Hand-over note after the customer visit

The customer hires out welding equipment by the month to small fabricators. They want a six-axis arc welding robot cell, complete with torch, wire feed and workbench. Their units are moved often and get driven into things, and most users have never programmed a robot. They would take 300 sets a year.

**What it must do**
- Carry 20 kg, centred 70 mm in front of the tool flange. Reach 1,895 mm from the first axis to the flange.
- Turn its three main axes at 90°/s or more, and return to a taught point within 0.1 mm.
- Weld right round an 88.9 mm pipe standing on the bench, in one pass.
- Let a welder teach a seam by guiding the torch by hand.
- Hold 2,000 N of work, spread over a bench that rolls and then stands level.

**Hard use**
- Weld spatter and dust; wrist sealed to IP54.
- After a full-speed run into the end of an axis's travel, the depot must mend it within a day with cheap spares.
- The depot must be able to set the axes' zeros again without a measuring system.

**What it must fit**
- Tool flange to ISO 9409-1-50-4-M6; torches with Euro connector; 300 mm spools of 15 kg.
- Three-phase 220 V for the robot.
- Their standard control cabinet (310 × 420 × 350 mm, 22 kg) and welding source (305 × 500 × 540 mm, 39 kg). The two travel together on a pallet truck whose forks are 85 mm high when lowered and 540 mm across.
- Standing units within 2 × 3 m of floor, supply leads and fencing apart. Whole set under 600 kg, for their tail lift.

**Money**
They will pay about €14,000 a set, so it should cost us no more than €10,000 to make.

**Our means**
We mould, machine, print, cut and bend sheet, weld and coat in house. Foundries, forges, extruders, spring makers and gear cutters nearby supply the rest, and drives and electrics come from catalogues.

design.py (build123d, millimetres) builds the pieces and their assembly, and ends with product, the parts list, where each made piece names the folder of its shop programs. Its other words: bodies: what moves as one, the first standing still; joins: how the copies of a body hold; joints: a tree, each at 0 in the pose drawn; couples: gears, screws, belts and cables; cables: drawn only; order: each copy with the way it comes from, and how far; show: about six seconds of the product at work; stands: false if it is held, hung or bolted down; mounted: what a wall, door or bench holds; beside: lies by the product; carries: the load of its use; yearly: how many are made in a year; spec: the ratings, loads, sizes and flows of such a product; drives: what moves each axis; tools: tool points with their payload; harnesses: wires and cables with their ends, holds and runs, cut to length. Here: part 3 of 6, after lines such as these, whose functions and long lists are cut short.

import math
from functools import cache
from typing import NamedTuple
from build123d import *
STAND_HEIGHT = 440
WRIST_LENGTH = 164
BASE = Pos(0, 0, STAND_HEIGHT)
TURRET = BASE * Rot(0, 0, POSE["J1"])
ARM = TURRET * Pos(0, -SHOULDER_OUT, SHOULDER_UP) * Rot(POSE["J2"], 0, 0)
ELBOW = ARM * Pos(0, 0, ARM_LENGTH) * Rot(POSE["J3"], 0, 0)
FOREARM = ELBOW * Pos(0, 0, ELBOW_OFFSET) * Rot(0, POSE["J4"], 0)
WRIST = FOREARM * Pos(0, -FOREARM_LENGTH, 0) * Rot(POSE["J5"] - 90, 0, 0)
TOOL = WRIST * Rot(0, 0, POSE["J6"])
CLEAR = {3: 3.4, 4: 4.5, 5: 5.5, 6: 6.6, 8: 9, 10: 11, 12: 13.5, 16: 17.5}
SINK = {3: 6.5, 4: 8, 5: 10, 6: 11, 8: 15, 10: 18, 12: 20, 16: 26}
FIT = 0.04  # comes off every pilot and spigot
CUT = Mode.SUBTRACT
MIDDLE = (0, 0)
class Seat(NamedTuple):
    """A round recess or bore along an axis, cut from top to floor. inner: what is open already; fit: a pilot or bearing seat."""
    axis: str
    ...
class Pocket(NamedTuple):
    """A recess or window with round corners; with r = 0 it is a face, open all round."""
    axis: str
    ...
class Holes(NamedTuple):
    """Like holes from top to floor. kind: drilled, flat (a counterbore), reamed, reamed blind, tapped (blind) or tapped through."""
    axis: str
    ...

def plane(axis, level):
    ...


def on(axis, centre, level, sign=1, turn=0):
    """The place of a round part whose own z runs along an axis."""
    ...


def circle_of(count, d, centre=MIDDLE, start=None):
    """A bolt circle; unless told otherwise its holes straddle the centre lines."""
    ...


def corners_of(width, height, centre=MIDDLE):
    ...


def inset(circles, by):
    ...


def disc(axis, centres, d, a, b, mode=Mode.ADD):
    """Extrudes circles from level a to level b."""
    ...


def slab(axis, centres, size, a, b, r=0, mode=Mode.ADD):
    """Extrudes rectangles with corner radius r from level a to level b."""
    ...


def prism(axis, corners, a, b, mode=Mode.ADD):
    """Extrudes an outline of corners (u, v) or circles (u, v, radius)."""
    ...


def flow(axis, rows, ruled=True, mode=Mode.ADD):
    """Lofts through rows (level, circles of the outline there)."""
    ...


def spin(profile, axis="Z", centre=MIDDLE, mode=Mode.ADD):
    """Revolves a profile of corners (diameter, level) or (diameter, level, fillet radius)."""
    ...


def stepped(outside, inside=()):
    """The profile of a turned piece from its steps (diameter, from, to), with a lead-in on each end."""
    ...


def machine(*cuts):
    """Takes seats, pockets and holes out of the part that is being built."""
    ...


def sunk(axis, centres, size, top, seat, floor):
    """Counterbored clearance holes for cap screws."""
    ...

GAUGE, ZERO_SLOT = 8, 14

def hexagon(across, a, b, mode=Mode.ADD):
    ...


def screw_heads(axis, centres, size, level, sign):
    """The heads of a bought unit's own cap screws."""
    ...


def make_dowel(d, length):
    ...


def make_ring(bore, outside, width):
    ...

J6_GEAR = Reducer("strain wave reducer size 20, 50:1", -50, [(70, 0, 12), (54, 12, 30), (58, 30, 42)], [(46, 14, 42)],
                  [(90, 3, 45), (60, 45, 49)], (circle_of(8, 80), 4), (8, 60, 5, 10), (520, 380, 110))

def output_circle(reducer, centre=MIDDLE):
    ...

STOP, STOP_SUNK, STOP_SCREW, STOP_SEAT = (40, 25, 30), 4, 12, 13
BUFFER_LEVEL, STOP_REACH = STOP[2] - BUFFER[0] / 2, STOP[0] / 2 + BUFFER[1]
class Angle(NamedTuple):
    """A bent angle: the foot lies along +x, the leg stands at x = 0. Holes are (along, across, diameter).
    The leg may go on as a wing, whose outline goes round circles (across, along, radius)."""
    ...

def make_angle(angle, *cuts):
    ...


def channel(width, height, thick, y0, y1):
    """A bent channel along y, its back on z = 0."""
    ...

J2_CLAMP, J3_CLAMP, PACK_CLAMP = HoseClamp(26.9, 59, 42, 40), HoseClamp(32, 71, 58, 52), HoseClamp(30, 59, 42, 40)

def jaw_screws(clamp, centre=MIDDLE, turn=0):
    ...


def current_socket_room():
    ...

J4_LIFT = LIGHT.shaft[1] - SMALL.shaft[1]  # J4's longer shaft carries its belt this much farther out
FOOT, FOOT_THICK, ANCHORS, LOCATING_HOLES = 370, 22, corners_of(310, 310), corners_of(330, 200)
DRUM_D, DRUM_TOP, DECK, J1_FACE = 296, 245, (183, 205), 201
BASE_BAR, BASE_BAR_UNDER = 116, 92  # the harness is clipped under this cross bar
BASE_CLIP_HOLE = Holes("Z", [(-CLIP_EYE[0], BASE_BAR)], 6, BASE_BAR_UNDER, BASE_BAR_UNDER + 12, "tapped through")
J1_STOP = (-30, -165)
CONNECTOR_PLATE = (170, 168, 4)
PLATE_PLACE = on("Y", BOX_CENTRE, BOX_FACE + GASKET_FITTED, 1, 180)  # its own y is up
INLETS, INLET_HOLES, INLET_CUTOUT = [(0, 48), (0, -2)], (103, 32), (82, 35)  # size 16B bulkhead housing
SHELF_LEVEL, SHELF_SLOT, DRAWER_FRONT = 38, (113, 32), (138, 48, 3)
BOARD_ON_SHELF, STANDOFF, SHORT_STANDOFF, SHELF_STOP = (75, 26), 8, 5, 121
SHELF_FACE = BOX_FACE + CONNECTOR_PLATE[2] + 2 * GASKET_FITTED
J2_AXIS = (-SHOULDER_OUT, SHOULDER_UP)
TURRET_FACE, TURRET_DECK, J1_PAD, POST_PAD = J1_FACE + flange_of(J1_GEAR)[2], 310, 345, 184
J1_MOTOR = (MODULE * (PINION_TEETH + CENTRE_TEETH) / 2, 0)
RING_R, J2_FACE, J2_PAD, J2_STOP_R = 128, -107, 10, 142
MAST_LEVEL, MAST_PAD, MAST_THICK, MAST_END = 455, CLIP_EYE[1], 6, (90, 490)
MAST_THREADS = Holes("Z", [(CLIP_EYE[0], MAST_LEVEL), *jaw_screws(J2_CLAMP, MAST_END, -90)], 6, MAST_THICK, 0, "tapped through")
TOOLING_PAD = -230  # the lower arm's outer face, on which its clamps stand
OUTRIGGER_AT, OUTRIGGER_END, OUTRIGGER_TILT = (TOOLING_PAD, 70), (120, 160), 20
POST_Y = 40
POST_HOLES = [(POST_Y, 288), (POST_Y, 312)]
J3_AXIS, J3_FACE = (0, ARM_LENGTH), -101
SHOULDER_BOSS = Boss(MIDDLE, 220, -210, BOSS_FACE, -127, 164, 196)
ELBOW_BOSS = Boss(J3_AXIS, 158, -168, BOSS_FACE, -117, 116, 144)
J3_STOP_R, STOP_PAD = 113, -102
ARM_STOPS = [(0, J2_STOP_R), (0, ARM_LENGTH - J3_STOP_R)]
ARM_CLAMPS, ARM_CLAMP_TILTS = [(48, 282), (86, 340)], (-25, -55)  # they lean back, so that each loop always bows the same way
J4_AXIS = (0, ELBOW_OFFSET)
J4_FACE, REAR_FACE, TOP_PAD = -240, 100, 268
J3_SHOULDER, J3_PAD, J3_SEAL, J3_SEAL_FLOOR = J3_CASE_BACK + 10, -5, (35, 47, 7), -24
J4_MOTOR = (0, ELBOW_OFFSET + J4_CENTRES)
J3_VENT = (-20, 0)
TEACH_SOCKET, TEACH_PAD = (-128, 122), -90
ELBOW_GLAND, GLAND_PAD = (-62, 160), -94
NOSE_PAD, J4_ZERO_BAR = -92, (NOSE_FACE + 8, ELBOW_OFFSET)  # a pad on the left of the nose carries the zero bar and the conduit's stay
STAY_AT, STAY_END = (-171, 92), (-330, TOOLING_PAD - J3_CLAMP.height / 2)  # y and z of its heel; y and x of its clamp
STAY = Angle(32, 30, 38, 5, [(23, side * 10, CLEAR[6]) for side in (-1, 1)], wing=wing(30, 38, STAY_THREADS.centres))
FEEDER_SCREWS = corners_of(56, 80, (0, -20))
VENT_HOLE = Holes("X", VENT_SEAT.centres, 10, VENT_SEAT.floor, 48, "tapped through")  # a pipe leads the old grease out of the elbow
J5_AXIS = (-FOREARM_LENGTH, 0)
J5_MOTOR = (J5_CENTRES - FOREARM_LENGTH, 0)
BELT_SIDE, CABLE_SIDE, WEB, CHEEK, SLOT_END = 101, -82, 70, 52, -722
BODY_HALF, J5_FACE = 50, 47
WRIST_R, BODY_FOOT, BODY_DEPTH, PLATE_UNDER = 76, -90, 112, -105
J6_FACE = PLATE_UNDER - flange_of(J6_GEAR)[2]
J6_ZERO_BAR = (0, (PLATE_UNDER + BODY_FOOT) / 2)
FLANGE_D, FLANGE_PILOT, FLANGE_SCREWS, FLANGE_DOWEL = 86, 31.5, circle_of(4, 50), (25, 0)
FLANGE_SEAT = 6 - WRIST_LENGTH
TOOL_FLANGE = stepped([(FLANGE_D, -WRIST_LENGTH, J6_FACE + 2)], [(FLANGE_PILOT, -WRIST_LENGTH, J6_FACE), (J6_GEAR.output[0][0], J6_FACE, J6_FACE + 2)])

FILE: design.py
TOOL_FLANGE_CUTS = [Pocket("X", (0, 8 - WRIST_LENGTH), (GAUGE, 24), -FLANGE_D / 2, 6 - FLANGE_D / 2, 2.5),  # for the gauge pin
                    *sunk("Z", output_circle(J6_GEAR), 5, -WRIST_LENGTH, FLANGE_SEAT, J6_FACE),
                    Holes("Z", FLANGE_SCREWS, 6, -WRIST_LENGTH, J6_FACE, "tapped through"), Holes("Z", [FLANGE_DOWEL], 6, -WRIST_LENGTH, J6_FACE, "reamed")]


def make_tool_flange():
    with BuildPart() as part:
        spin(TOOL_FLANGE)
        machine(*TOOL_FLANGE_CUTS)
    return part.part


# ---------------------------------------------------------------- sensor, handset and torch, in the tool's frame
ADAPTER_UNDER, SENSOR_TOP, SENSOR_UNDER, TOOL_PLATE_THICK = -176, -182, -208, 10
SENSOR_D, SENSOR_PILOT, SENSOR_SCREWS, SENSOR_SEAT = 80, 25, circle_of(4, 68, start=0), -190
ADAPTER_SEAT = ADAPTER_UNDER + 7
SENSOR_SOCKET, SENSOR_MOUTH = (20, SENSOR_TOP - 11), -44
TOOL_DOWEL, SENSOR_DOWELS = (4, 16), circle_of(2, 44, start=180)  # dowels carry the flange's place on through every joint to the torch
SENSOR_ADAPTER = stepped([(SENSOR_PILOT - FIT, SENSOR_TOP - 3, ADAPTER_UNDER), (FLANGE_D, ADAPTER_UNDER, -WRIST_LENGTH), (FLANGE_PILOT - FIT, -WRIST_LENGTH, 4 - WRIST_LENGTH)])
SENSOR_ADAPTER_CUTS = [*sunk("Z", FLANGE_SCREWS, 6, ADAPTER_UNDER, ADAPTER_SEAT, -WRIST_LENGTH),
                       Holes("Z", SENSOR_SCREWS, 5, ADAPTER_UNDER, -WRIST_LENGTH, "tapped through"), Holes("Z", [FLANGE_DOWEL], 6, ADAPTER_UNDER, -WRIST_LENGTH, "reamed"),
                       Holes("Z", SENSOR_DOWELS[:1], TOOL_DOWEL[0], ADAPTER_UNDER, -WRIST_LENGTH, "reamed")]
SENSOR_HOLES = Holes("Z", FLANGE_SCREWS, 6, SENSOR_UNDER, SENSOR_UNDER + 12, "tapped through")


def make_sensor_adapter():
    with BuildPart() as part:
        spin(SENSOR_ADAPTER)
        machine(*SENSOR_ADAPTER_CUTS)
    return part.part


def make_force_sensor():
    with BuildPart() as part:
        spin(stepped([(SENSOR_D - 4, SENSOR_UNDER, SENSOR_UNDER + 5), (SENSOR_D, SENSOR_UNDER + 5, SENSOR_TOP)]))
        disc("Z", MIDDLE, SENSOR_PILOT, SENSOR_TOP, SENSOR_TOP - 4, CUT)
        disc("Z", circle_of(8, SENSOR_D + 2), 8, SENSOR_UNDER, SENSOR_SEAT, CUT)  # slots in its rim
        disc("Z", SENSOR_DOWELS[0], TOOL_DOWEL[0], SENSOR_TOP, SENSOR_TOP - 6, CUT)
        disc("Z", SENSOR_DOWELS, TOOL_DOWEL[0], SENSOR_UNDER, SENSOR_UNDER + 9, CUT)
        disc("Y", SENSOR_SOCKET, 10, -30, SENSOR_MOUTH)
        machine(SENSOR_HOLES, *sunk("Z", SENSOR_SCREWS, 5, SENSOR_UNDER, SENSOR_SEAT, SENSOR_TOP))
    return part.part


HANDSET_AT, HANDSET_TOP, HANDSET = (-132, -30), -202, (78, 174, 34)
HANDSET_SCREWS = circle_of(2, 30, HANDSET_AT, 0)
HANDSET_HOLES = Holes("Z", HANDSET_SCREWS, 5, HANDSET_TOP, HANDSET_TOP - 12, "tapped through")
HANDSET_MOUNT = (76, 35)
HANDSET_MOUNT_CUTS = [Holes("Z", HANDSET_SCREWS, CLEAR[5], SENSOR_TOP, HANDSET_TOP)]
HANDSET_FRONT, HANDSET_KNOB = HANDSET_AT[1] - HANDSET[2] / 2, -252


def make_handset_bracket():
    with BuildPart() as part:
        prism("Z", [(0, 0, FLANGE_D / 2), (HANDSET_AT[0] - 24, HANDSET_AT[1], 22)], SENSOR_TOP, ADAPTER_UNDER)
        disc("Z", MIDDLE, SENSOR_PILOT + 0.5, SENSOR_TOP, ADAPTER_UNDER, CUT)
        disc("Z", SENSOR_SCREWS + SENSOR_DOWELS[:1] + HANDSET_SCREWS, 6, SENSOR_TOP, ADAPTER_UNDER, CUT)
    return part.part


def make_handset_mount():
    with BuildPart() as part:
        slab("Z", HANDSET_AT, HANDSET_MOUNT, HANDSET_TOP, SENSOR_TOP)
        machine(*HANDSET_MOUNT_CUTS)
    return part.part


def make_handset():
    (x, y), (wide, high, thick) = HANDSET_AT, HANDSET
    with BuildPart() as part:
        slab("Y", (x, -224 - high / 2), (wide, high), HANDSET_FRONT, HANDSET_FRONT + thick, 18)
        fillet(part.edges().filter_by(Plane.XZ), 5)
        flow("Z", [(HANDSET_TOP, [(x + 18, y, 16), (x - 18, y, 16)]), (-230, [(x + 10, y, 13), (x - 10, y, 13)])])
        slab("Y", (x, -356), (54, 58), HANDSET_FRONT, HANDSET_FRONT + 1, 6, CUT)
        disc("X", (y, HANDSET_KNOB), 16, x, x + wide / 2 + 6)  # socket
        machine(HANDSET_HOLES)
    return part.part


@cache
def make_button(d, height):
    with BuildPart() as part:
        spin([(0, 0), (d, 0), (d, 0.4 * height), (0.8 * d, 0.4 * height), (0.8 * d, height, 0.25 * height), (0, height)])
    return part.part


@cache
def make_pad(wide, high, thick, r):
    with BuildPart() as part:
        slab("Z", MIDDLE, (wide, high), 0, thick, r)
    return part.part


TORCH_AT, TORCH_D, TORCH_TOP = (0, -102), 40, -293
TORCH_ARM_AT, TORCH_ARM, TORCH_ARM_END = (0, -57), (32, 20), -360
TORCH_ARM_TOP = SENSOR_UNDER - TOOL_PLATE_THICK
TORCH_ARM_SCREWS, TORCH_ARM_DOWELS = circle_of(2, 19, TORCH_ARM_AT, 0), circle_of(2, 10, TORCH_ARM_AT, 90)
# The torch is laid into a saddle, onto an index pin, and a cap squeezes it; the gap between them stays open.
CLAMP_BACK, CLAMP_FRONT, CLAMP_TOP, CLAMP_WIDTH, CLAMP_GAP, CLAMP_CORNER = TORCH_ARM_AT[1] - TORCH_ARM[1] / 2, -128, -322, 68, 2, 4
CLAMP_MIDDLE = (0, (CLAMP_TOP + TORCH_ARM_END) / 2)
SADDLE, CAP = (CLAMP_BACK, TORCH_AT[1] + CLAMP_GAP / 2), (TORCH_AT[1] - CLAMP_GAP / 2, CLAMP_FRONT)
CLAMP_SCREWS, CLAMP_DOWELS, PINCH_SCREWS, PINCH_SEAT = circle_of(2, 18, CLAMP_MIDDLE, 90), circle_of(2, 22, CLAMP_MIDDLE, 0), circle_of(2, 52, CLAMP_MIDDLE, 0), -120
INDEX_TIP = TORCH_AT[1] + TORCH_D / 2 - 4
TORCH_ARM_CUTS = [Holes("Z", TORCH_ARM_SCREWS, 6, TORCH_ARM_TOP, TORCH_ARM_TOP - 17, "tapped"), Holes("Z", TORCH_ARM_DOWELS, TOOL_DOWEL[0], TORCH_ARM_TOP, TORCH_ARM_TOP - 9, "reamed blind"),
                  Holes("Y", CLAMP_SCREWS, CLEAR[6], CLAMP_BACK + TORCH_ARM[1], CLAMP_BACK), Holes("Y", CLAMP_DOWELS, TOOL_DOWEL[0], CLAMP_BACK + TORCH_ARM[1], CLAMP_BACK, "reamed")]
TORCH_BORE = Seat("Z", TORCH_AT, TORCH_D, CLAMP_TOP, TORCH_ARM_END - 0.5, 0, True)
TORCH_CLAMP_CUTS = [TORCH_BORE, Holes("Y", CLAMP_SCREWS, 6, CLAMP_BACK, CLAMP_BACK - 16, "tapped through"), Holes("Y", PINCH_SCREWS, 6, SADDLE[1], SADDLE[1] + 18, "tapped"),
                    Holes("Y", CLAMP_DOWELS, TOOL_DOWEL[0], CLAMP_BACK, CLAMP_BACK - 9, "reamed blind"), Holes("Y", [CLAMP_MIDDLE], TOOL_DOWEL[0], CLAMP_BACK, CLAMP_BACK - 16, "reamed")]
CLAMP_CAP_CUTS = [TORCH_BORE, *sunk("Y", PINCH_SCREWS, 6, CLAMP_FRONT, PINCH_SEAT, CAP[0])]
# The swan neck is bent back toward J6's axis, and set a little to the right
NECK_ROOT, NECK_BEND, NECK_RADIUS, NECK_STRAIGHTS, NOZZLE_LENGTH = -503, 22, 120, (30, 34), 36
SWAN_NECK = on("Z", TORCH_AT, NECK_ROOT, -1, 118) * Pos(0, 0, NECK_STRAIGHTS[0])


def make_tool_plate():
    with BuildPart() as part:
        prism("Z", [(0, 0, 39), (-14, TORCH_ARM_AT[1] - 7, 7), (14, TORCH_ARM_AT[1] - 7, 7)], TORCH_ARM_TOP, SENSOR_UNDER)
        machine(*TOOL_PLATE_CUTS)
    return part.part


TOOL_PLATE_CUTS = [Holes("Z", FLANGE_SCREWS + TORCH_ARM_SCREWS, CLEAR[6], SENSOR_UNDER, TORCH_ARM_TOP), Holes("Z", SENSOR_DOWELS + TORCH_ARM_DOWELS, TOOL_DOWEL[0], SENSOR_UNDER, TORCH_ARM_TOP, "reamed")]


def make_torch_arm():
    with BuildPart() as part:
        slab("Z", TORCH_ARM_AT, TORCH_ARM, TORCH_ARM_END, TORCH_ARM_TOP)
        machine(*TORCH_ARM_CUTS)
    return part.part


def clamp_outline(back, front):
    return (0, (back + front) / 2), (CLAMP_WIDTH, back - front)


def clamp_half(faces, cuts):
    with BuildPart() as part:
        slab("Z", *clamp_outline(*faces), TORCH_ARM_END, CLAMP_TOP, CLAMP_CORNER)
        machine(*cuts)
    return part.part


def make_torch_clamp():
    return clamp_half(SADDLE, TORCH_CLAMP_CUTS)


def make_clamp_cap():
    return clamp_half(CAP, CLAMP_CAP_CUTS)


def make_torch_body():
    with BuildPart() as part:
        spin([(6, TORCH_TOP), (TORCH_D - 0.02, TORCH_TOP, 2), (TORCH_D - 0.02, TORCH_ARM_END), (46, TORCH_ARM_END), (46, -378), (38, -386), (30, -386), (30, -464),
              (40, -464), (38, NECK_ROOT + 6, 4), (20, NECK_ROOT), (6, NECK_ROOT)], "Z", TORCH_AT)
        disc("Y", CLAMP_MIDDLE, TOOL_DOWEL[0], CLAMP_BACK, INDEX_TIP - 1, CUT)
    return part.part


CUFF_FROM, CUFF_BEND, CUFF_ANGLE, PACK_D = -253, 167, 24, 42
RIB_ANGLES = range(2, 40, 3)


def round_bend(radius, angle):
    """The place that far round a bend which starts along z and turns toward -x."""
    return Pos(-radius, 0, 0) * Rot(0, -angle, 0) * Pos(radius, 0, 0)


def bent_tube(bore, d, radius, angle):
    with BuildSketch() as section:
        Circle(d / 2)
        Circle(bore / 2, mode=CUT)
    revolve(section.sketch, Axis((-radius, 0, 0), (0, -1, 0)), angle)


def along_cuff(angle):
    return Pos(*TORCH_AT, CUFF_FROM) * round_bend(CUFF_BEND, angle)


def make_cuff(straight, ribs=()):
    """A stiff end of the hose pack, with the lines that fill it."""
    with BuildPart() as part:
        bent_tube(6, PACK_D, CUFF_BEND, CUFF_ANGLE)
        add(Pos(0, 0, -straight) * make_ring(6, PACK_D + 4, straight))
        for angle in ribs:
            add(round_bend(CUFF_BEND, angle) * make_ring(PACK_D - 2, PACK_D + 6, 4))
    return part.part


def make_torch_cuff():
    return along_cuff(0) * make_cuff(CUFF_FROM - TORCH_TOP, [angle for angle in RIB_ANGLES if angle < CUFF_ANGLE - 2])


PLUG_STRAIGHT, PLUG_TURN, EURO_THREAD = 86, 30, 16
EURO_NUT = Holes("Z", [MIDDLE], 33, -PLUG_STRAIGHT, EURO_THREAD - PLUG_STRAIGHT, "tapped through")  # Euro central connector, M33 x 2
# The teach lead's conduit slides through an eye, and its end is gripped under it; behind the pack
LEAD_D, GUIDE_BORE, GUIDE_RIM = 11.4, 26, 14
GUIDE_EYE, GUIDE_GRIP = Pos(-55, 0, 0) * Rot(15, 0, 0), Pos(-55, -32, -9) * Rot(15, 12, 0)


def make_torch_plug():
    with BuildPart() as part:
        add(make_cuff(PLUG_STRAIGHT))
        disc("Z", MIDDLE, 50, EURO_NUT.top, EURO_NUT.top + 26)  # its union nut is drawn as one with it
        machine(EURO_NUT)
    return part.part

def make_lead_guide():
    with BuildPart() as part:
        disc("Z", MIDDLE, PACK_D + 4, -4, 4)
        slab("Z", (-PACK_D / 2 - 6, 0), (16, 8), -4, 4)
        disc("Z", MIDDLE, PACK_D + 0.1, -4, 4, CUT)
        slab("Z", (PACK_D / 2, 0), (8, 2), -4, 4, mode=CUT)  # a tie draws the slit collar tight
        with Locations(GUIDE_EYE):
            Torus((GUIDE_BORE + GUIDE_RIM) / 2, GUIDE_RIM / 2)
        with Locations(GUIDE_GRIP):
            Cylinder(LEAD_D / 2 + 3, 16)
            Cylinder(LEAD_D / 2, 30, mode=CUT)
    return part.part


def make_torch_grip():
    x, y = TORCH_AT
    with BuildPart() as part:
        slab("Z", (x + 2, y), (46, 42), -386, -464, 7)
        disc("Z", TORCH_AT, 30, -386, -464, CUT)
    return part.part


def make_torch_lever():
    x, y = TORCH_AT
    with BuildPart() as part:
        prism("Y", [(x + 37, -366, 5), (x + 47, -496, 5)], y - 8, y + 8)
        slab("X", (y, -396), (12, 12), x + 25, x + 40)
    return part.part


def make_torch_neck():
    with BuildPart() as part:
        bent_tube(6, 17, NECK_RADIUS, NECK_BEND)
        add(Pos(0, 0, -NECK_STRAIGHTS[0]) * make_ring(6, 17, NECK_STRAIGHTS[0]))
        add(round_bend(NECK_RADIUS, NECK_BEND) * make_ring(6, 17, NECK_STRAIGHTS[1]))
    return part.part


def make_gas_nozzle():
    with BuildPart() as part:
        spin([(10, 0), (24, 0), (24, 22), (19, NOZZLE_LENGTH), (16, NOZZLE_LENGTH), (20, 21), (20, 3), (10, 3)])
    return part.part


def make_contact_tip():
    with BuildPart() as part:
        spin([(4, 0), (8, 0), (8, 28), (4, NOZZLE_LENGTH + 1), (1.2, NOZZLE_LENGTH + 1), (1.2, 10), (4, 10)])
        disc("X", (0, 6), 2, -5, 5, CUT)  # gas ports
    return part.part


# ---------------------------------------------------------------- wire feeder, in the elbow's frame
FEEDER_BRACKET = (146, 23, 3, -140, 250)  # width, height, thickness, front, back
FEEDER_FRONT, FEEDER_BACK, FEEDER_UNDER, FEEDER_TOP, FEEDER_HALF = -193, 65, 321, 578, 100
# The bracket is screwed on first. The feeder comes on two cross bars, which drop into it and are screwed from the sides.
CROSS_BAR, CROSS_BAR_FROM, CROSS_BAR_PLACES = (FEEDER_BRACKET[0] - 2 * FEEDER_BRACKET[2] - 0.4, 25, 20), TOP_PAD + FEEDER_BRACKET[2], (-127, 43)
BAR_HOLES = circle_of(2, 84, start=0)
ISOLATORS, ISOLATOR_FROM, ISOLATOR_SEAT = [(x, y) for y in CROSS_BAR_PLACES for x, _ in BAR_HOLES], CROSS_BAR_FROM + CROSS_BAR[2], 10
BAR_SCREW_LEVEL = 12
CROSS_BAR_CUTS = [*(Pocket("Z", (side * (CROSS_BAR[0] / 2 + 4), 0), (16, 40), 0, 4, 4.5) for side in (-1, 1)),  # clear of the bracket's bends
                  *sunk("Z", BAR_HOLES, 8, 0, ISOLATOR_SEAT, CROSS_BAR[2])]
CROSS_BAR_ENDS = [Holes("X", [(0, BAR_SCREW_LEVEL)], 6, side * CROSS_BAR[0] / 2, side * (CROSS_BAR[0] / 2 - 15), "tapped") for side in (-1, 1)]
BRACKET_SIDE_HOLES = [Holes("X", [(y, FEEDER_BRACKET[2] + BAR_SCREW_LEVEL) for y in CROSS_BAR_PLACES], CLEAR[6], side * FEEDER_BRACKET[0] / 2, side * (FEEDER_BRACKET[0] / 2 - FEEDER_BRACKET[2])) for side in (-1, 1)]
TORCH_MOUTH = FEEDER_FRONT - 14
ISOLATOR_HEIGHT = FEEDER_UNDER - ISOLATOR_FROM
HOSE_HOLE, TORCH_SOCKET = (22, 216), (-58, 403)  # the wire goes straight through on the line of the torch's socket
PACK_SOCKET, CONTROL_SOCKET, GAS_INLET, SOCKET_FACE = (22, 420), (-18, 410), (60, 440), FEEDER_BACK + 14
# The supply pack is laid into a slot in the bracket's tail, and clamped to an angle above it.
HOSE_SLOT = [(*HOSE_HOLE, 21), (HOSE_HOLE[0], FEEDER_BRACKET[4] + 10, 21)]
HOSE_ANGLE, HOSE_CLAMP_LEVEL = Angle(36, 42, 60, 5, [(26, side * 20, CLEAR[5]) for side in (-1, 1)]), 26
HOSE_ANGLE_AT = (HOSE_HOLE[0], HOSE_HOLE[1] - PACK_CLAMP.height / 2)
HOSE_ANGLE_THREADS = Holes("X", jaw_screws(PACK_CLAMP, (0, HOSE_CLAMP_LEVEL)), 6, 0, HOSE_ANGLE.thick, "tapped through")
HOSE_CLAMP_HOLES = Holes("Z", [(HOSE_ANGLE_AT[0] + x, HOSE_ANGLE_AT[1] - y) for y, x, _ in HOSE_ANGLE.foot_holes], 5, FEEDER_BRACKET[2], 0, "tapped through")
ISOLATOR_HOLE, ISOLATOR_STUD = Holes("Z", [MIDDLE], 8, 0, 12, "tapped through"), ISOLATOR_HEIGHT + 10
FEEDER_FEET = Holes("Z", ISOLATORS, 8, FEEDER_UNDER, FEEDER_UNDER + 12, "tapped through")
FEED_FOOT = (TORCH_SOCKET[0] + 30, -60)
FEED_HOLES = Holes("Z", circle_of(2, 40, FEED_FOOT), 6, FEEDER_UNDER + 2, FEEDER_UNDER + 16, "tapped through")
FEEDER_DOOR = ((FEEDER_FRONT + FEEDER_BACK) / 2, FEEDER_UNDER + 108)
DOOR_HOLES = Holes("X", corners_of(216, 172, FEEDER_DOOR), 4, FEEDER_HALF, FEEDER_HALF - 6, "tapped through")


def make_feeder_bracket():
    with BuildPart() as part:
        channel(*FEEDER_BRACKET)
        disc("Z", FEEDER_SCREWS, CLEAR[8], 0, FEEDER_BRACKET[2], CUT)
        prism("Z", HOSE_SLOT, 0, FEEDER_BRACKET[2], CUT)
        machine(HOSE_CLAMP_HOLES, *BRACKET_SIDE_HOLES)
    return part.part


def make_hose_angle():
    return make_angle(HOSE_ANGLE, HOSE_ANGLE_THREADS)


@cache
def make_cross_bar():
    with BuildPart() as part:
        slab("Z", MIDDLE, CROSS_BAR[:2], 0, CROSS_BAR[2])
        machine(*CROSS_BAR_CUTS, *CROSS_BAR_ENDS)
    return part.part


@cache
def make_isolator():
    with BuildPart() as part:
        spin([(0, 0), (23, 0), (23, 8), (17, 12), (17, ISOLATOR_HEIGHT - 12), (23, ISOLATOR_HEIGHT - 8), (23, ISOLATOR_HEIGHT), (0, ISOLATOR_HEIGHT)])
        disc("Z", MIDDLE, 8, ISOLATOR_HEIGHT, ISOLATOR_STUD)
        machine(ISOLATOR_HOLE)
    return part.part


def make_feeder_case():
    side, bottom, top = FEEDER_HALF - 6, FEEDER_UNDER + 6, FEEDER_TOP - 6
    section = [(side, bottom, 6), (side, top - 38, 6), (40, top, 6), (-40, top, 6), (-side, top - 38, 6), (-side, bottom, 6)]
    with BuildPart() as part:
        prism("Y", section, FEEDER_FRONT, FEEDER_BACK)
        prism("Y", inset(section, 2), FEEDER_FRONT + 5, FEEDER_BACK - 2, CUT)
        prism("Y", inset(section, 4), FEEDER_FRONT, FEEDER_FRONT + 3, CUT)
        slab("X", FEEDER_DOOR, (200, 190), FEEDER_HALF, FEEDER_HALF - 2, 4, CUT)
        spin([(0, FEEDER_FRONT + 4), (72, FEEDER_FRONT + 4), (66, FEEDER_FRONT - 12), (50, TORCH_MOUTH), (0, TORCH_MOUTH)], "Y", TORCH_SOCKET)
        disc("Y", TORCH_SOCKET, EURO_NUT.d, TORCH_MOUTH, TORCH_MOUTH - EURO_THREAD)
        disc("Y", [(58, 406), (58, 366), (72, 520)], 12, FEEDER_FRONT + 4, FEEDER_FRONT - 4)
        for sign in (-1, 1):  # the screws of its front
            screw_heads("X", [(FEEDER_FRONT + 4.5, z) for z in (382, 524)], 3, sign * FEEDER_HALF, sign)
        screw_heads("Z", circle_of(2, 70, (0, FEEDER_FRONT + 4.5), 0), 3, FEEDER_TOP, 1)
        disc("Y", [TORCH_SOCKET, CONTROL_SOCKET, GAS_INLET], 26, FEEDER_BACK - 1, SOCKET_FACE)
        disc("Y", PACK_SOCKET, 32, SOCKET_FACE - 28, SOCKET_FACE)
        add(on("Y", PACK_SOCKET, SOCKET_FACE) * current_socket_room(), mode=CUT)
        disc("Z", ISOLATORS, 18, FEEDER_UNDER, FEEDER_FEET.floor)
        disc("Z", FEED_HOLES.centres, CLEAR[6], FEEDER_UNDER, FEEDER_UNDER + 2, CUT)
        disc("X", DOOR_HOLES.centres, 9, FEEDER_HALF, DOOR_HOLES.floor)
        machine(DOOR_HOLES, FEEDER_FEET)
    return part.part


def make_feeder_door():
    with BuildPart() as part:
        slab("X", FEEDER_DOOR, (240, 196), FEEDER_HALF, FEEDER_HALF + 1.5, 4)
        disc("X", DOOR_HOLES.centres, CLEAR[4], FEEDER_HALF, FEEDER_HALF + 1.5, CUT)
    return part.part


def make_feed_drive():
    x, z = TORCH_SOCKET
    with BuildPart() as part:  # plate, four rolls, pressure arms, worm gear motor and gas valve
        slab("X", (-90, z + 5), (196, 116), x + 12, x + 24, 8)
        disc("X", corners_of(56, 38, (-100, z)), 37, x - 6, x + 12)
        slab("X", [(-134, z + 48), (-66, z + 48)], (56, 14), x - 6, x + 12, 4)
        disc("X", (-100, z - 10), 80, x + 24, x + 84)
        disc("Y", (x + 58, z + 46), 62, -130, 20)
        slab("Z", (x + 40, 0), (36, 36), z - 56, z - 6, 4)
        slab("Z", FEED_FOOT, (24, 60), FEEDER_UNDER + 2, z - 40)
        machine(FEED_HOLES)
    return part.part


# ---------------------------------------------------------------- spool, in the turret's frame
POST, POST_FROM, POST_TO = (60, 4), 225, 545
SPOOL_AXIS, SPOOL_FROM = (POST_Y, 488), POST_PAD + POST[0]
HUB_SCREWS = circle_of(2, 60, start=90)
HUB_HOLES = Holes("Z", HUB_SCREWS, 10, 0, 14, "tapped through")
POST_TOP_HOLES = [(POST_Y, SPOOL_AXIS[1] + z) for _, z in HUB_SCREWS]
POST_CUTS = [Holes("X", POST_HOLES + POST_TOP_HOLES, CLEAR[10], SPOOL_FROM, POST_PAD),  # the heads pass the far wall, and bear on the near one
             Holes("X", POST_HOLES, SINK[10], SPOOL_FROM, SPOOL_FROM - POST[1]), Holes("X", POST_TOP_HOLES, SINK[10], POST_PAD, POST_PAD + POST[1])]
CASE_D, CASE_SPLIT, CASE_END = 330, 88, 166
WIRE_OUTLET = Rot(0, 0, -35) * on("Y", (135, 66), 135)  # the conduit's coupling, on a tangent to the wire


def tube(size, wall, a, b, centre=MIDDLE):
    slab("Z", centre, size, a, b, 2 * wall)
    slab("Z", centre, (size[0] - 2 * wall, size[1] - 2 * wall), a, b, wall, CUT)


def make_spool_post():
    with BuildPart() as part:
        tube((POST[0], POST[0]), POST[1], POST_FROM, POST_TO, (POST_PAD + POST[0] / 2, POST_Y))
        machine(*POST_CUTS)
    return part.part


def case_ribs(a, b):
    with BuildSketch(Plane.XY.offset(a)) as sketch:
        for count, start, spread in ((3, 128, 30), (2, 277, 20)):  # hinge and latch
            with PolarLocations(CASE_D / 2 + 4, count, start, spread):
                RectangleRounded(12, 8, 3)
    extrude(sketch.sketch, amount=b - a)


def wire_outlet():
    with BuildPart() as part:
        spin([(0, -56), (24, -56), (22, -22), (16, -22), (16, 0, 2), (0, 0)])
        hexagon(19, -22, -14)
    return part.part


def make_spool_case():
    with BuildPart() as part:
        add(WIRE_OUTLET * wire_outlet())
        disc("Z", MIDDLE, CASE_D - 6, 0, CASE_SPLIT, CUT)  # it ends in the wall
        spin([(0, 0), (90, 0), (96, 14), (CASE_D - 8, 16, 16), (CASE_D, CASE_SPLIT - 6), (CASE_D + 6, CASE_SPLIT - 6), (CASE_D + 6, CASE_SPLIT), (CASE_D - 6, CASE_SPLIT),
              (CASE_D - 14, 19, 13), (80, 19), (80, 35), (51.6, 35), (51.6, 138.4), (0, 138.4)])
        case_ribs(CASE_SPLIT - 44, CASE_SPLIT)
        add(WIRE_OUTLET * Pos(0, 0, -70) * make_dowel(5, 71), mode=CUT)
        machine(HUB_HOLES)
    return part.part


def make_spool_lid():
    rings = [p for d in (250, 200, 150, 100) for p in ((d, CASE_END - d / 25), (d - 6, CASE_END - d / 25 + 2))]
    with BuildPart() as part:
        spin([(CASE_D - 6, CASE_SPLIT), (CASE_D + 6, CASE_SPLIT), (CASE_D + 6, CASE_SPLIT + 6), (CASE_D, CASE_SPLIT + 6), (CASE_D - 8, CASE_END - 12, 16), *rings, (0, CASE_END),
              (0, 138.4), (70, 138.4), (70, CASE_END - 10), (CASE_D - 14, CASE_END - 16, 13)])
        case_ribs(CASE_SPLIT, CASE_SPLIT + 44)
    return part.part


def make_wire_spool():
    with BuildPart() as part:  # EN ISO 544 S 300
        spin([(52, 35.2), (300, 35.2), (300, 41), (280, 41), (280, 132), (300, 132), (300, 138.2), (52, 138.2)])
    return part.part


# ---------------------------------------------------------------- stand
STAND_TOP, STAND_TUBE, STAND_LEGS = (400, 550, 25), (60, 4), (320, 470)
STAND_SEAT = Pocket("Z", MIDDLE, (STAND_TOP[0], FOOT + 10), STAND_TOP[2], 23)  # faced and reamed after welding; it is the floor of the base's wiring room
STAND_FIXTURE = Holes("Z", corners_of(200, 396), 8, STAND_TOP[2], 0)  # for the studs that hold the stand on the mill
STAND_FOOT, FLOOR_ANCHORS = (140, 150, 10), [(70, -48), (70, 48)]
BASE_DOWEL = (8, 30)  # one is round; the other is relieved along the line between them
STAND_DOWELS = Holes("Z", LOCATING_HOLES[::2], BASE_DOWEL[0], STAND_SEAT.floor, STAND_SEAT.floor - BASE_DOWEL[1] / 2, "reamed blind")
STAND_HOLES = Holes("Z", ANCHORS, 16, STAND_TOP[2], 0, "tapped through")
STAND_UNDER = STAND_HEIGHT - STAND_SEAT.floor
STAND_RAILS = (110, STAND_UNDER - STAND_TUBE[0] / 2)
STAND_LEG, STAND_LONG, STAND_SHORT = STAND_UNDER - STAND_FOOT[2], STAND_LEGS[1] - STAND_TUBE[0], STAND_LEGS[0] - STAND_TUBE[0]
TAP_RELIEF = Holes("X", [(0, STAND_LONG / 2 + y) for _, y in ANCHORS[1:3]], 28, -STAND_TUBE[0] / 2, STAND_TUBE[1] - STAND_TUBE[0] / 2)  # keeps the anchor screws from bottoming


def vent(size, wall, level):
    return Holes("X", [(0, level)], 4, size[0] / 2, size[0] / 2 - wall)


def stand_tube(length, *cuts):
    size = (STAND_TUBE[0], STAND_TUBE[0])
    with BuildPart() as part:
        tube(size, STAND_TUBE[1], 0, length)
        machine(vent(size, STAND_TUBE[1], length / 2), *cuts)
    return part.part


@cache
def make_stand_leg():
    return stand_tube(STAND_LEG)


@cache
def make_stand_long_rail():
    return stand_tube(STAND_LONG, TAP_RELIEF)


@cache
def make_stand_short_rail():
    return stand_tube(STAND_SHORT)


def make_stand_top():
    with BuildPart() as part:
        slab("Z", MIDDLE, STAND_TOP[:2], 0, STAND_TOP[2], 10)
        machine(STAND_FIXTURE, STAND_SEAT, STAND_HOLES, STAND_DOWELS)
    return part.part


@cache
def make_stand_foot():
    with BuildPart() as part:
        slab("Z", (28, 0), STAND_FOOT[:2], 0, STAND_FOOT[2], 6)
        disc("Z", FLOOR_ANCHORS, CLEAR[16], 0, STAND_FOOT[2], CUT)
    return part.part


@cache
def make_floor_anchor():
    seat = STAND_FOOT[2]
    with BuildPart() as part:  # only what stands above the concrete is drawn and weighed
        spin(stepped([(16, 0, seat + 23)]))
        disc("Z", MIDDLE, 30, seat, seat + 3)
        hexagon(24, seat + 3, seat + 16)
    return part.part


# ---------------------------------------------------------------- bench, about its own middle
BENCH = Pos(-138, -1085, 0)
BENCH_SIZE, BENCH_HEIGHT, BENCH_TOP, BENCH_UNDER = (1080, 630), 920, 6, 110
BENCH_LEG, BENCH_RAIL = ((80, 80), 3), ((40, 60), 2)
LEG_PITCH = (BENCH_SIZE[0] - BENCH_LEG[0][0], BENCH_SIZE[1] - BENCH_LEG[0][1])
LEG_LENGTH = BENCH_HEIGHT - BENCH_TOP - BENCH_UNDER
LONG_RAIL, SHORT_RAIL = (pitch - BENCH_LEG[0][0] for pitch in LEG_PITCH)
RAIL_LEVELS = (BENCH_UNDER + BENCH_RAIL[0][1] / 2, BENCH_UNDER + LEG_LENGTH - BENCH_RAIL[0][1] / 2)
PANEL_THICK, PANEL_HEIGHT, PANEL_MARGIN, PANEL_EDGE = 1.5, 712, 48, 18
PANEL_LEVEL = BENCH_UNDER + LEG_LENGTH / 2
PANEL_LEVELS = [LEG_LENGTH / 2 + side * (PANEL_HEIGHT / 2 - PANEL_EDGE) for side in (-1, 1)]
LEG_HALF = BENCH_LEG[0][0] / 2
RIVET_NUT = (6, 9, 11)  # drawn without the bulge that setting raises behind the wall
LEG_CUTS = [Holes(axis, [(LEG_HALF - PANEL_MARGIN - PANEL_EDGE, z) for z in PANEL_LEVELS], RIVET_NUT[1], LEG_HALF, LEG_HALF - BENCH_LEG[1]) for axis in "XY"]
CORNER_PLATE, CASTOR_AT = (180, 180, 10), (-20, -98)
CORNER_CUTS = [Holes("Z", [MIDDLE], 16, CORNER_PLATE[2], 0, "tapped through"), Holes("Z", corners_of(56, 46, CASTOR_AT) + corners_of(46, 56, CASTOR_AT[::-1]), 8, CORNER_PLATE[2], 0, "tapped through")]
BENCH_CLEAR = BENCH_UNDER - CORNER_PLATE[2]
DUCT, DUCT_AT = (110, 50, 1.5, 0, 70), (70, 225)
BENCH_TAB = (100, 34, 4)
EARTH_BAR, EARTH_BAR_AT, RETURN_LUG = (25, 20, 400), (-525, 70), 180  # the work is clamped to this bar, as the top's coat insulates
EARTH_SCREWS = [(EARTH_BAR_AT[0], EARTH_BAR_AT[1] + y) for y in (-150, 0, 150)]
RETURN_AT = (EARTH_BAR_AT[0], EARTH_BAR_AT[1] + RETURN_LUG)
BENCH_TOP_HOLES = Holes("Z", EARTH_SCREWS, 5, BENCH_TOP, 0, "tapped through")
EARTH_BAR_CUTS = [Holes("Z", [(0, y - EARTH_BAR_AT[1]) for _, y in EARTH_SCREWS], CLEAR[5], EARTH_BAR[1], 0), Holes("Z", [(0, RETURN_LUG)], 10, EARTH_BAR[1], 0, "tapped through")]


@cache
def make_bench_leg():
    with BuildPart() as part:
        tube(*BENCH_LEG, 0, LEG_LENGTH)
        machine(*LEG_CUTS)
    return part.part


def bench_rail(length):
    with BuildPart() as part:
        tube(*BENCH_RAIL, 0, length)
        machine(vent(*BENCH_RAIL, length / 2))
    return part.part


@cache
def make_bench_long_rail():
    return bench_rail(LONG_RAIL)


@cache
def make_bench_short_rail():
    return bench_rail(SHORT_RAIL)


def make_bench_top():
    with BuildPart() as part:
        slab("Z", MIDDLE, BENCH_SIZE, 0, BENCH_TOP, 6)
        disc("Z", (468, 52), 10, 0, BENCH_TOP, CUT)
        machine(BENCH_TOP_HOLES)
    return part.part


def panel_holes(side):
    return corners_of(side - 2 * (PANEL_MARGIN + PANEL_EDGE), PANEL_HEIGHT - 2 * PANEL_EDGE)


def panel(side):
    with BuildPart() as part:
        slab("Z", MIDDLE, (side - 2 * PANEL_MARGIN, PANEL_HEIGHT), 0, PANEL_THICK, 3)
        disc("Z", panel_holes(side), 7, 0, PANEL_THICK, CUT)
    return part.part


@cache
def make_long_panel():
    return panel(BENCH_SIZE[0])


@cache
def make_end_panel():
    return panel(BENCH_SIZE[1])


def make_slotted_panel():
    with BuildPart() as part:
        add(make_end_panel())
        prism("Z", [(140, 274, 48), (180, 336, 8), (100, 336, 8)], 0, PANEL_THICK, CUT)
        slab("Z", (DUCT_AT[0], DUCT_AT[1] - PANEL_LEVEL - 28), (96, 40), 0, PANEL_THICK, 6, CUT)
    return part.part


def make_cable_duct():
    with BuildPart() as part:
        channel(*DUCT)
        disc("Z", (-30, 50), CLEAR[6], 0, DUCT[2], CUT)
    return part.part


@cache
def make_bench_tab():
    with BuildPart() as part:
        slab("Z", MIDDLE, BENCH_TAB[:2], 0, BENCH_TAB[2], 3)
        disc("Z", circle_of(2, 56, start=0), CLEAR[8], 0, BENCH_TAB[2], CUT)
    return part.part


@cache
def make_corner_plate():
    with BuildPart() as part:
        slab("Z", (LEG_HALF - CORNER_PLATE[0] / 2,) * 2, CORNER_PLATE[:2], 0, CORNER_PLATE[2], 6)
        machine(*CORNER_CUTS)
    return part.part


def make_earth_bar():
    with BuildPart() as part:
        slab("Z", MIDDLE, EARTH_BAR[::2], 0, EARTH_BAR[1])
        machine(*EARTH_BAR_CUTS)
    return part.part


FOOT_PAD, FOOT_STEM = 6, 135


@cache
def make_levelling_foot():
    with BuildPart() as part:
        spin([(0, FOOT_PAD), (80, FOOT_PAD), (80, 12), (66, 28, 10), (34, 42), (26, 52), (16, 52), (16, FOOT_STEM), (0, FOOT_STEM)])
        hexagon(24, 56, 68)
        hexagon(24, BENCH_CLEAR - 13, BENCH_CLEAR)  # lock nut
    return part.part


@cache
def make_foot_pad():
    with BuildPart() as part:
        disc("Z", MIDDLE, 80, 0, FOOT_PAD)
    return part.part


CASTOR_AXLE = (-18, -60)


@cache
def make_castor():
    with BuildPart() as part:  # the feet hold it off the floor; swivel and wheel are one solid
        slab("Z", MIDDLE, (76, 66), 0, -4, 8)
        disc("Z", corners_of(56, 46), CLEAR[8], 0, -4, CUT)
        disc("Z", MIDDLE, 48, -4, -20)
        for y in (-17, 14):
            prism("Y", [(12, -18, 3), (-14, -18, 3), (*CASTOR_AXLE, 11)], y, y + 3)
        spin([(0, -14), (30, -14), (30, -13), (75, -13, 5), (75, 13, 5), (30, 13), (30, 14), (0, 14)], "Y", CASTOR_AXLE)
    return part.part


# ---------------------------------------------------------------- what lies on and by the bench
# The pendant lies on its back, with its head toward -x and a grip at each end.
PENDANT_LEAN = Rot(0, 4, 0)
PENDANT = Pos(156, -1230, BENCH_HEIGHT) * Rot(0, 0, 3) * PENDANT_LEAN
PENDANT_WIDTH, PENDANT_LENGTH, PENDANT_BOW, PENDANT_CORNER = 218, 326, 40, 34
PENDANT_UNDER, PENDANT_SEAM, PENDANT_FACE, PENDANT_RIM, PENDANT_HEIGHT = 14, 34, 63, 67, 73
GRIP_FROM = 94
PENDANT_HEAD, PENDANT_HEAD_TOP = [(-88, 80, 8), (-116, 66, 20), (-118, 10, 18), (-92, -18, 12)], 68
PENDANT_BEZEL = [(72, 108, 4), (-72, 108, 4), (-72, -118, 4), (-28, -106, 34), (28, -106, 34), (72, -118, 4)]
PENDANT_SCREEN, PENDANT_LAMPS, PENDANT_PLATE = ((2, -22), (134, 166)), ((-89, -60), (20, 54)), ((90, -24), (13, 116))  # middle and size
AXIS_KEYS, FUNCTION_KEYS = [(22 * k - 55, y) for k in range(6) for y in (81, 99)], [(26 * k - 52, -118) for k in range(5)]
PENDANT_STOP, PENDANT_SWITCH, PENDANT_WHEEL = (-111, 28), (-96, -11), (-97, 69)
PENDANT_OUTLET = Pos(PENDANT_WIDTH / 2 + 4, -80, 33) * Rot(0, 0, -25) * Rot(0, 90, 0)
PENDANT_BOOT, BOOT_LENGTH = PENDANT * PENDANT_OUTLET, 56
BUTTON_BOX = Pos(300, -920, BENCH_HEIGHT) * Rot(0, 0, 12)
BUTTON_BOX_SIZE, BUTTON_BOX_SPLIT = (74, 150, 68), 34
PLIERS = Pos(-545, -1030, BENCH_HEIGHT) * Rot(0, 0, -6)
OFFCUT, OFFCUT_PLACE = ((80, 40), 3, 370), Pos(445, -1322, 20) * Rot(0, 0, 13) * Rot(-90, 0, 0)


def pendant_shell(step, a, b, r):
    """A layer of the housing, a step inside its outline, with rounded edges."""
    x, y = PENDANT_WIDTH / 2 - step, PENDANT_LENGTH / 2 - step
    with BuildPart() as part:
        with BuildSketch(Plane.XY.offset(a)) as plan:
            with BuildLine():
                for side in (-1, 1):
                    ThreePointArc((-x, side * (y - PENDANT_BOW)), (0, side * y), (x, side * (y - PENDANT_BOW)))
                    Line((side * x, PENDANT_BOW - y), (side * x, y - PENDANT_BOW))
            make_face()
            fillet(plan.vertices(), PENDANT_CORNER - step)
        extrude(amount=b - a)
        fillet(part.edges().filter_by(Plane.XY), r)
    return part.part


def make_pendant():
    with BuildPart() as part:
        add([pendant_shell(0, PENDANT_SEAM + 1, PENDANT_HEIGHT, 8), pendant_shell(1, PENDANT_UNDER - 2, PENDANT_SEAM - 1, 5)])  # grips
        slab("Z", MIDDLE, (PENDANT_WIDTH + 2, 2 * GRIP_FROM), 0, PENDANT_HEIGHT + 1, mode=CUT)
        for a, b in ((PENDANT_UNDER, PENDANT_SEAM + 0.5), (PENDANT_SEAM - 0.5, PENDANT_RIM)):
            add(pendant_shell(5, a, b, 2.5))
        flow("Z", [(PENDANT_SEAM, inset(PENDANT_HEAD, 3)), (PENDANT_SEAM + 6, PENDANT_HEAD), (PENDANT_HEAD_TOP - 3, PENDANT_HEAD), (PENDANT_HEAD_TOP, inset(PENDANT_HEAD, 2))])
        slab("Z", (-30, 0), (110, 160), 3, PENDANT_UNDER + 1, 30)  # holds the enabling switch
        disc("Z", corners_of(130, 210), 20, -10, PENDANT_UNDER)  # feet
        split(bisect_by=Plane(PENDANT_LEAN.inverse()))
        slab("Z", (0, -138), (60, 14), 4, PENDANT_UNDER + 1, 5)  # bridge for the hand strap
        slab("Y", (0, 9), (40, 4), -150, -126, mode=CUT)
        disc("X", (-84, 44), 7, 10 - PENDANT_WIDTH / 2, -12 - PENDANT_WIDTH / 2)  # hanger pin
        add(PENDANT_OUTLET * Pos(0, 0, -20) * make_pad(24, 24, 20, 8))
        prism("Z", PENDANT_BEZEL, PENDANT_HEIGHT, PENDANT_FACE, CUT)
        for middle, size in (PENDANT_LAMPS, PENDANT_PLATE):
            slab("Z", middle, size, PENDANT_HEIGHT, PENDANT_RIM - 1, 3, CUT)
    return part.part


def make_pendant_bezel():
    with BuildPart() as part:
        prism("Z", PENDANT_BEZEL, PENDANT_FACE, PENDANT_RIM)
        slab("Z", *PENDANT_SCREEN, PENDANT_FACE, PENDANT_RIM, 2, CUT)
    return part.part


def make_emergency_stop():
    with BuildPart() as part:
        spin([(0, 0), (26, 0), (26, 8), (18, 8), (18, 14), (38, 16), (38, 27, 6), (0, 29)])
    return part.part


def make_stop_guard():
    with BuildPart() as part:
        spin([(26, 0), (46, 0), (52, 26), (44, 26), (40, 3), (26, 3)])
        prism("X", [(-30, 3), (-8, 3), (8, 27), (-30, 27)], -30, 30, CUT)
    return part.part


def make_mode_switch():
    with BuildPart() as part:
        add(make_button(26, 12))
        slab("X", (0, 15), (22, 16), -2.5, 2.5, 4)
    return part.part


def make_pendant_boot():
    with BuildPart() as part:
        spin([(0, 0), (22, 0), (22, 22, 2), (18, 25), (12, BOOT_LENGTH), (0, BOOT_LENGTH)])
        slab("Z", (-25, 0), (30, 8), 0, 5, 3)  # its locking tab
    return part.part


def make_button_box_lid():
    with BuildPart() as part:
        slab("Z", MIDDLE, BUTTON_BOX_SIZE[:2], 0, BUTTON_BOX_SIZE[2] - BUTTON_BOX_SPLIT, 7)
        fillet(part.edges().group_by(Axis.Z)[-1], 4)
    return part.part


def make_pliers():
    with BuildPart() as part:
        prism("Z", [(0, 0, 3), (70, 0, 14)], 0, 10)
        for side in (-1, 1):
            prism("Z", [(72, 0, 7), (130, 26 * side, 7)], 0, 12)
            prism("Z", [(128, 26 * side, 7.5), (200, 20 * side, 6)], 0, 13)
    return part.part


def make_tube_offcut():
    with BuildPart() as part:
        tube(*OFFCUT[:2], 0, OFFCUT[2])
    return part.part


# ---------------------------------------------------------------- pallet, controller and welding source
PALLET = Pos(478, 725, 0) * Rot(0, 0, 2.5)
DECK_BOARD, BEARER, SKID = (960, 130, 22), (70, 550, 80), (70, 550, 22)
BEARER_PLACES, BOARD_PLACES = (-435, 0, 435), (-210, -70, 70, 210)
PALLET_HEIGHT = SKID[2] + BEARER[2] + DECK_BOARD[2]
CABINET, CABINET_SIZE = Pos(196, 468, PALLET_HEIGHT) * Rot(0, 0, 6), (310, 420, 350)  # about the middle of the front's foot
SOURCE, SOURCE_SIZE = Pos(775, 498, PALLET_HEIGHT) * Rot(0, 0, 6), (305, 500, 540)
SOURCE_PANEL, CABINET_PLUGS = 430, [(150, 90), (280, 90)]
SOURCE_SOCKETS = [on("Y", (-60, 120), SOURCE_SIZE[1]), on("X", (80, 200), 4 - SOURCE_SIZE[0] / 2, -1)]  # welding current and work return
SOURCE_CONTROL, SOURCE_GAS, SOURCE_MOUTHS = (-10, 150), (-105, 150), SOURCE_SIZE[1] + 14
SOURCE_CLAMP = (-110, 50)  # the supply pack's strain relief
SOURCE_THREADS = Holes("Y", jaw_screws(PACK_CLAMP, SOURCE_CLAMP, 90), 6, SOURCE_SIZE[1], SOURCE_SIZE[1] - 12, "tapped")


def timber(size):
    with BuildPart() as part:
        slab("Z", MIDDLE, size[:2], 0, size[2])
    return part.part


@cache
def make_pallet_skid():
    return timber(SKID)


@cache
def make_pallet_bearer():
    return timber(BEARER)


@cache
def make_pallet_board():
    return timber(DECK_BOARD)


@cache
def make_nail():
    with BuildPart() as part:
        spin([(0, -60), (3, -55), (3, 0), (7, 0), (7, 1), (0, 1)])
    return part.part


def front(x, z, out=0):
    """A place on the front of a unit."""
    return on("Y", (x, z), -out, -1)


def make_cabinet_case():
    wide, deep, high = CABINET_SIZE
    with BuildPart() as part:
        slab("Y", (0, high / 2), (wide, high), 4, deep, 4)
        slab("X", [(deep / 2, 220 + 14 * k) for k in range(6)], (160, 6), wide / 2, wide / 2 - 2, 2, CUT)
        slab("X", CABINET_PLUGS, (43, 93), wide / 2, wide / 2 + 50, 5)  # the arm's two plugs
        screw_heads("Z", circle_of(2, 86, (0, 35), 0), 6, high, 1)
    return part.part


def make_cabinet_front():
    wide, _, high = CABINET_SIZE
    with BuildPart() as part:
        slab("Y", (0, high / 2), (wide, high), 0, 4, 4)
        disc("Y", corners_of(wide - 24, high - 24, (0, high / 2)), 8, 0, -2)
        slab("Y", (0, 202), (wide, 1.5), 0, 1.5, mode=CUT)  # seam under the control strip
    return part.part


def make_breaker():
    with BuildPart() as part:
        slab("Z", MIDDLE, (32, 58), 0, 8, 10)
        slab("Z", MIDDLE, (18, 42), 8, 3, 6, CUT)
        slab("Z", (0, 8), (12, 14), 3, 16, 2)
    return part.part


def make_source_case():
    wide, deep, high = SOURCE_SIZE
    with BuildPart() as part:
        slab("Y", (0, high / 2 - 2), (wide - 8, high - 4), 30, deep - 30, 14)
        for a, b in ((0, 40), (deep - 40, deep)):
            slab("Y", (0, high / 2), (wide, high), a, b, 18)
            add(source_handle((a + b) / 2))
        slab("Y", [(0, 46 + 19 * k) for k in range(12)], (wide - 50, 10), 0, 8, 3, CUT)  # louvres
        slab("X", [(330, 90 + 19 * k) for k in range(8)], (160, 8), wide / 2, wide / 2 - 7, 3, CUT)
        disc("Z", [(0, 110), (0, deep - 110)], 16, high - 4, high)
        disc("Y", [SOURCE_CONTROL, SOURCE_GAS], 26, deep, SOURCE_MOUTHS)
        add([place * current_socket_room() for place in SOURCE_SOCKETS], mode=CUT)
        machine(SOURCE_THREADS)
    return part.part


def source_handle(y):
    high = SOURCE_SIZE[2]
    with BuildPart() as part:
        with BuildSketch(plane("Y", y)):
            with BuildLine():
                arch = ThreePointArc((-118, high + 22), (0, high + 58), (118, high + 22))
            SlotArc(arch, 22)
            with Locations((-118, high + 6), (118, high + 6)):
                Rectangle(22, 32)
        extrude(amount=15, both=True)
    return part.part


FLOWMETER_INLET = (-38 - SOURCE_SIZE[0] / 2, 310, 310)


def make_flowmeter():
    x, y, z = FLOWMETER_INLET
    with BuildPart() as part:
        slab("Z", (x, y), (36, 50), z, 555, 8)
        slab("X", (y, 430), (40, 180), x + 42, x + 12)
        ports = circle_of(2, 24, (x, y), 0)
        disc("Z", ports, 11, 555, 590)
        disc("Z", ports, 7, 590, 632)
        with BuildSketch(Plane.XY.offset(632)), Locations(ports[0]):
            Circle(3.5)
        revolve(axis=Axis((x, y, 632), (0, -1, 0)), revolution_arc=180)  # the hose that links its two ports
    return part.part


# ---------------------------------------------------------------- where the units sit
J1_REDUCER, J1_OUTPUT, J1_SERVO = TURRET * Pos(0, 0, J1_FACE), BASE * Pos(0, 0, J1_FACE), TURRET * on("Z", J1_MOTOR, J1_PAD, -1, 180)
J2_REDUCER, J2_OUTPUT, J2_SERVO = TURRET * on("X", J2_AXIS, J2_FACE), ARM * on("X", MIDDLE, J2_FACE), TURRET * on("X", J2_AXIS, J2_PAD, -1)
J3_REDUCER, J3_OUTPUT, J3_SERVO = ELBOW * on("X", MIDDLE, J3_FACE), ARM * on("X", J3_AXIS, J3_FACE), ELBOW * on("X", MIDDLE, J3_PAD, -1, 180)
J4_REDUCER, J4_OUTPUT, J4_SERVO = ELBOW * on("Y", J4_AXIS, J4_FACE), FOREARM * on("Y", MIDDLE, J4_FACE), ELBOW * on("Y", J4_MOTOR, REAR_FACE, 1, -90)
J5_REDUCER, J5_OUTPUT, J5_SERVO = FOREARM * on("X", J5_AXIS, J5_FACE), WRIST * on("X", MIDDLE, J5_FACE), FOREARM * on("X", J5_MOTOR, WEB, 1, -90)
J6_REDUCER, J6_OUTPUT, J6_SERVO = WRIST * Pos(0, 0, J6_FACE), TOOL * Pos(0, 0, J6_FACE), WRIST * on("Z", MIDDLE, BODY_FOOT, -1, 180)
ALONG_J4 = ELBOW * on("Y", J4_AXIS, 0)
J4_PLATE = J4_SERVO * Rot(0, 0, -90)
J4_PINION, J4_WHEEL = J4_SERVO * Pos(0, 0, J4_LIFT), ALONG_J4 * Pos(0, 0, REAR_FACE + J4_LIFT)
J5_WHEEL = FOREARM * on("X", J5_AXIS, WEB)
TRUNNION_PLACE = WRIST * on("X", MIDDLE, 0, -1, 180)
SHELF_PLACE = BASE * Location(Plane((0, SHELF_FACE, SHELF_LEVEL), (0, 0, 1), (0, -1, 0)))
ON_SHELF = BASE * Pos(0, SHELF_FACE - BOARD_ON_SHELF[0], SHELF_LEVEL)
BOARD_PLACE = ON_SHELF * Pos(-BOARD_ON_SHELF[1], 0, STANDOFF) * Rot(0, 0, 90)
BATTERY_PLACE = ON_SHELF * Pos(BOARD_ON_SHELF[1], 0, SHORT_STANDOFF) * Rot(0, 0, 90)
DRAWER_STOP = BASE * Pos(0, SHELF_FACE - SHELF_STOP, SHELF_LEVEL)
INLET_PLACES = [BASE * PLATE_PLACE * Pos(*c, CONNECTOR_PLATE[2]) for c in INLETS]
SHOULDER_CAP, ELBOW_CAP = (ARM * on("X", boss.centre, boss.outer, -1) for boss in (SHOULDER_BOSS, ELBOW_BOSS))
GLAND_PLACE = ELBOW * on("X", ELBOW_GLAND, GLAND_PAD, -1)
STAY_PLACE = ELBOW * on("X", STAY_AT, NOSE_PAD, -1, 90)
HOSE_ANGLE_PLACE = ELBOW * Pos(*HOSE_ANGLE_AT, CROSS_BAR_FROM) * Rot(0, 0, -90)

OUTRIGGER_PLACE = TURRET * Pos(*OUTRIGGER_AT, TURRET_DECK)
CLIP_PLACES = [BASE * on("Z", BASE_CLIP_HOLE.centres[0], BASE_BAR_UNDER, -1), TURRET * on("X", MAST_THREADS.centres[0], MAST_PAD, -1, 180)]
ARM_CLAMP_PLACES = [ARM * on("X", centre, TOOLING_PAD, -1, -tilt) for centre, tilt in zip(ARM_CLAMPS, ARM_CLAMP_TILTS)]
J2_CLAMP_PLACES = [TURRET * on("X", MAST_END, MAST_PAD, -1, 90), OUTRIGGER_PLACE * on("X", OUTRIGGER_END, 0, -1, 90 - OUTRIGGER_TILT), ARM_CLAMP_PLACES[0]]
J3_CLAMP_PLACES = [ARM_CLAMP_PLACES[1], ELBOW * on("Z", STAY_END[::-1], STAY_AT[1] - STAY.thick, -1)]
PACK_CLAMP_PLACES = [HOSE_ANGLE_PLACE * on("X", (0, HOSE_CLAMP_LEVEL), 0, -1), SOURCE * on("Y", SOURCE_CLAMP, SOURCE_SIZE[1], 1, 90)]
ZERO_BAR_PLACES = [ELBOW * on("X", J4_ZERO_BAR, NOSE_PAD, -1, 180), WRIST * on("X", J6_ZERO_BAR, -BODY_HALF, -1, 90)]
CURRENT_PLUGS = [ELBOW * on("Y", PACK_SOCKET, SOCKET_FACE), *(SOURCE * place for place in SOURCE_SOCKETS)]
BASE_DOWELS = [BASE * Pos(x, y, -BASE_DOWEL[1] / 2) * Rot(0, 0, math.degrees(math.atan2(y, x))) for x, y in STAND_DOWELS.centres]
TEACH_PLACE = ELBOW * on("X", TEACH_SOCKET, TEACH_PAD, -1)
VENT_PLACE = ELBOW * on("Y", J3_VENT, VENT_HOLE.top)
BELT_COVER, CABLE_COVER = FOREARM * on("X", MIDDLE, BELT_SIDE), FOREARM * on("X", MIDDLE, CABLE_SIDE, -1)
STOP_PLACES = [TURRET * on("Z", J1_STOP, TURRET_FACE + STOP_SUNK, -1), *(ARM * on("X", centre, STOP_PAD - STOP_SUNK) for centre in ARM_STOPS)]
BUFFER_PLACES = [on("X", (0, BUFFER_LEVEL), side * STOP[0] / 2, side) for side in (1, -1)]
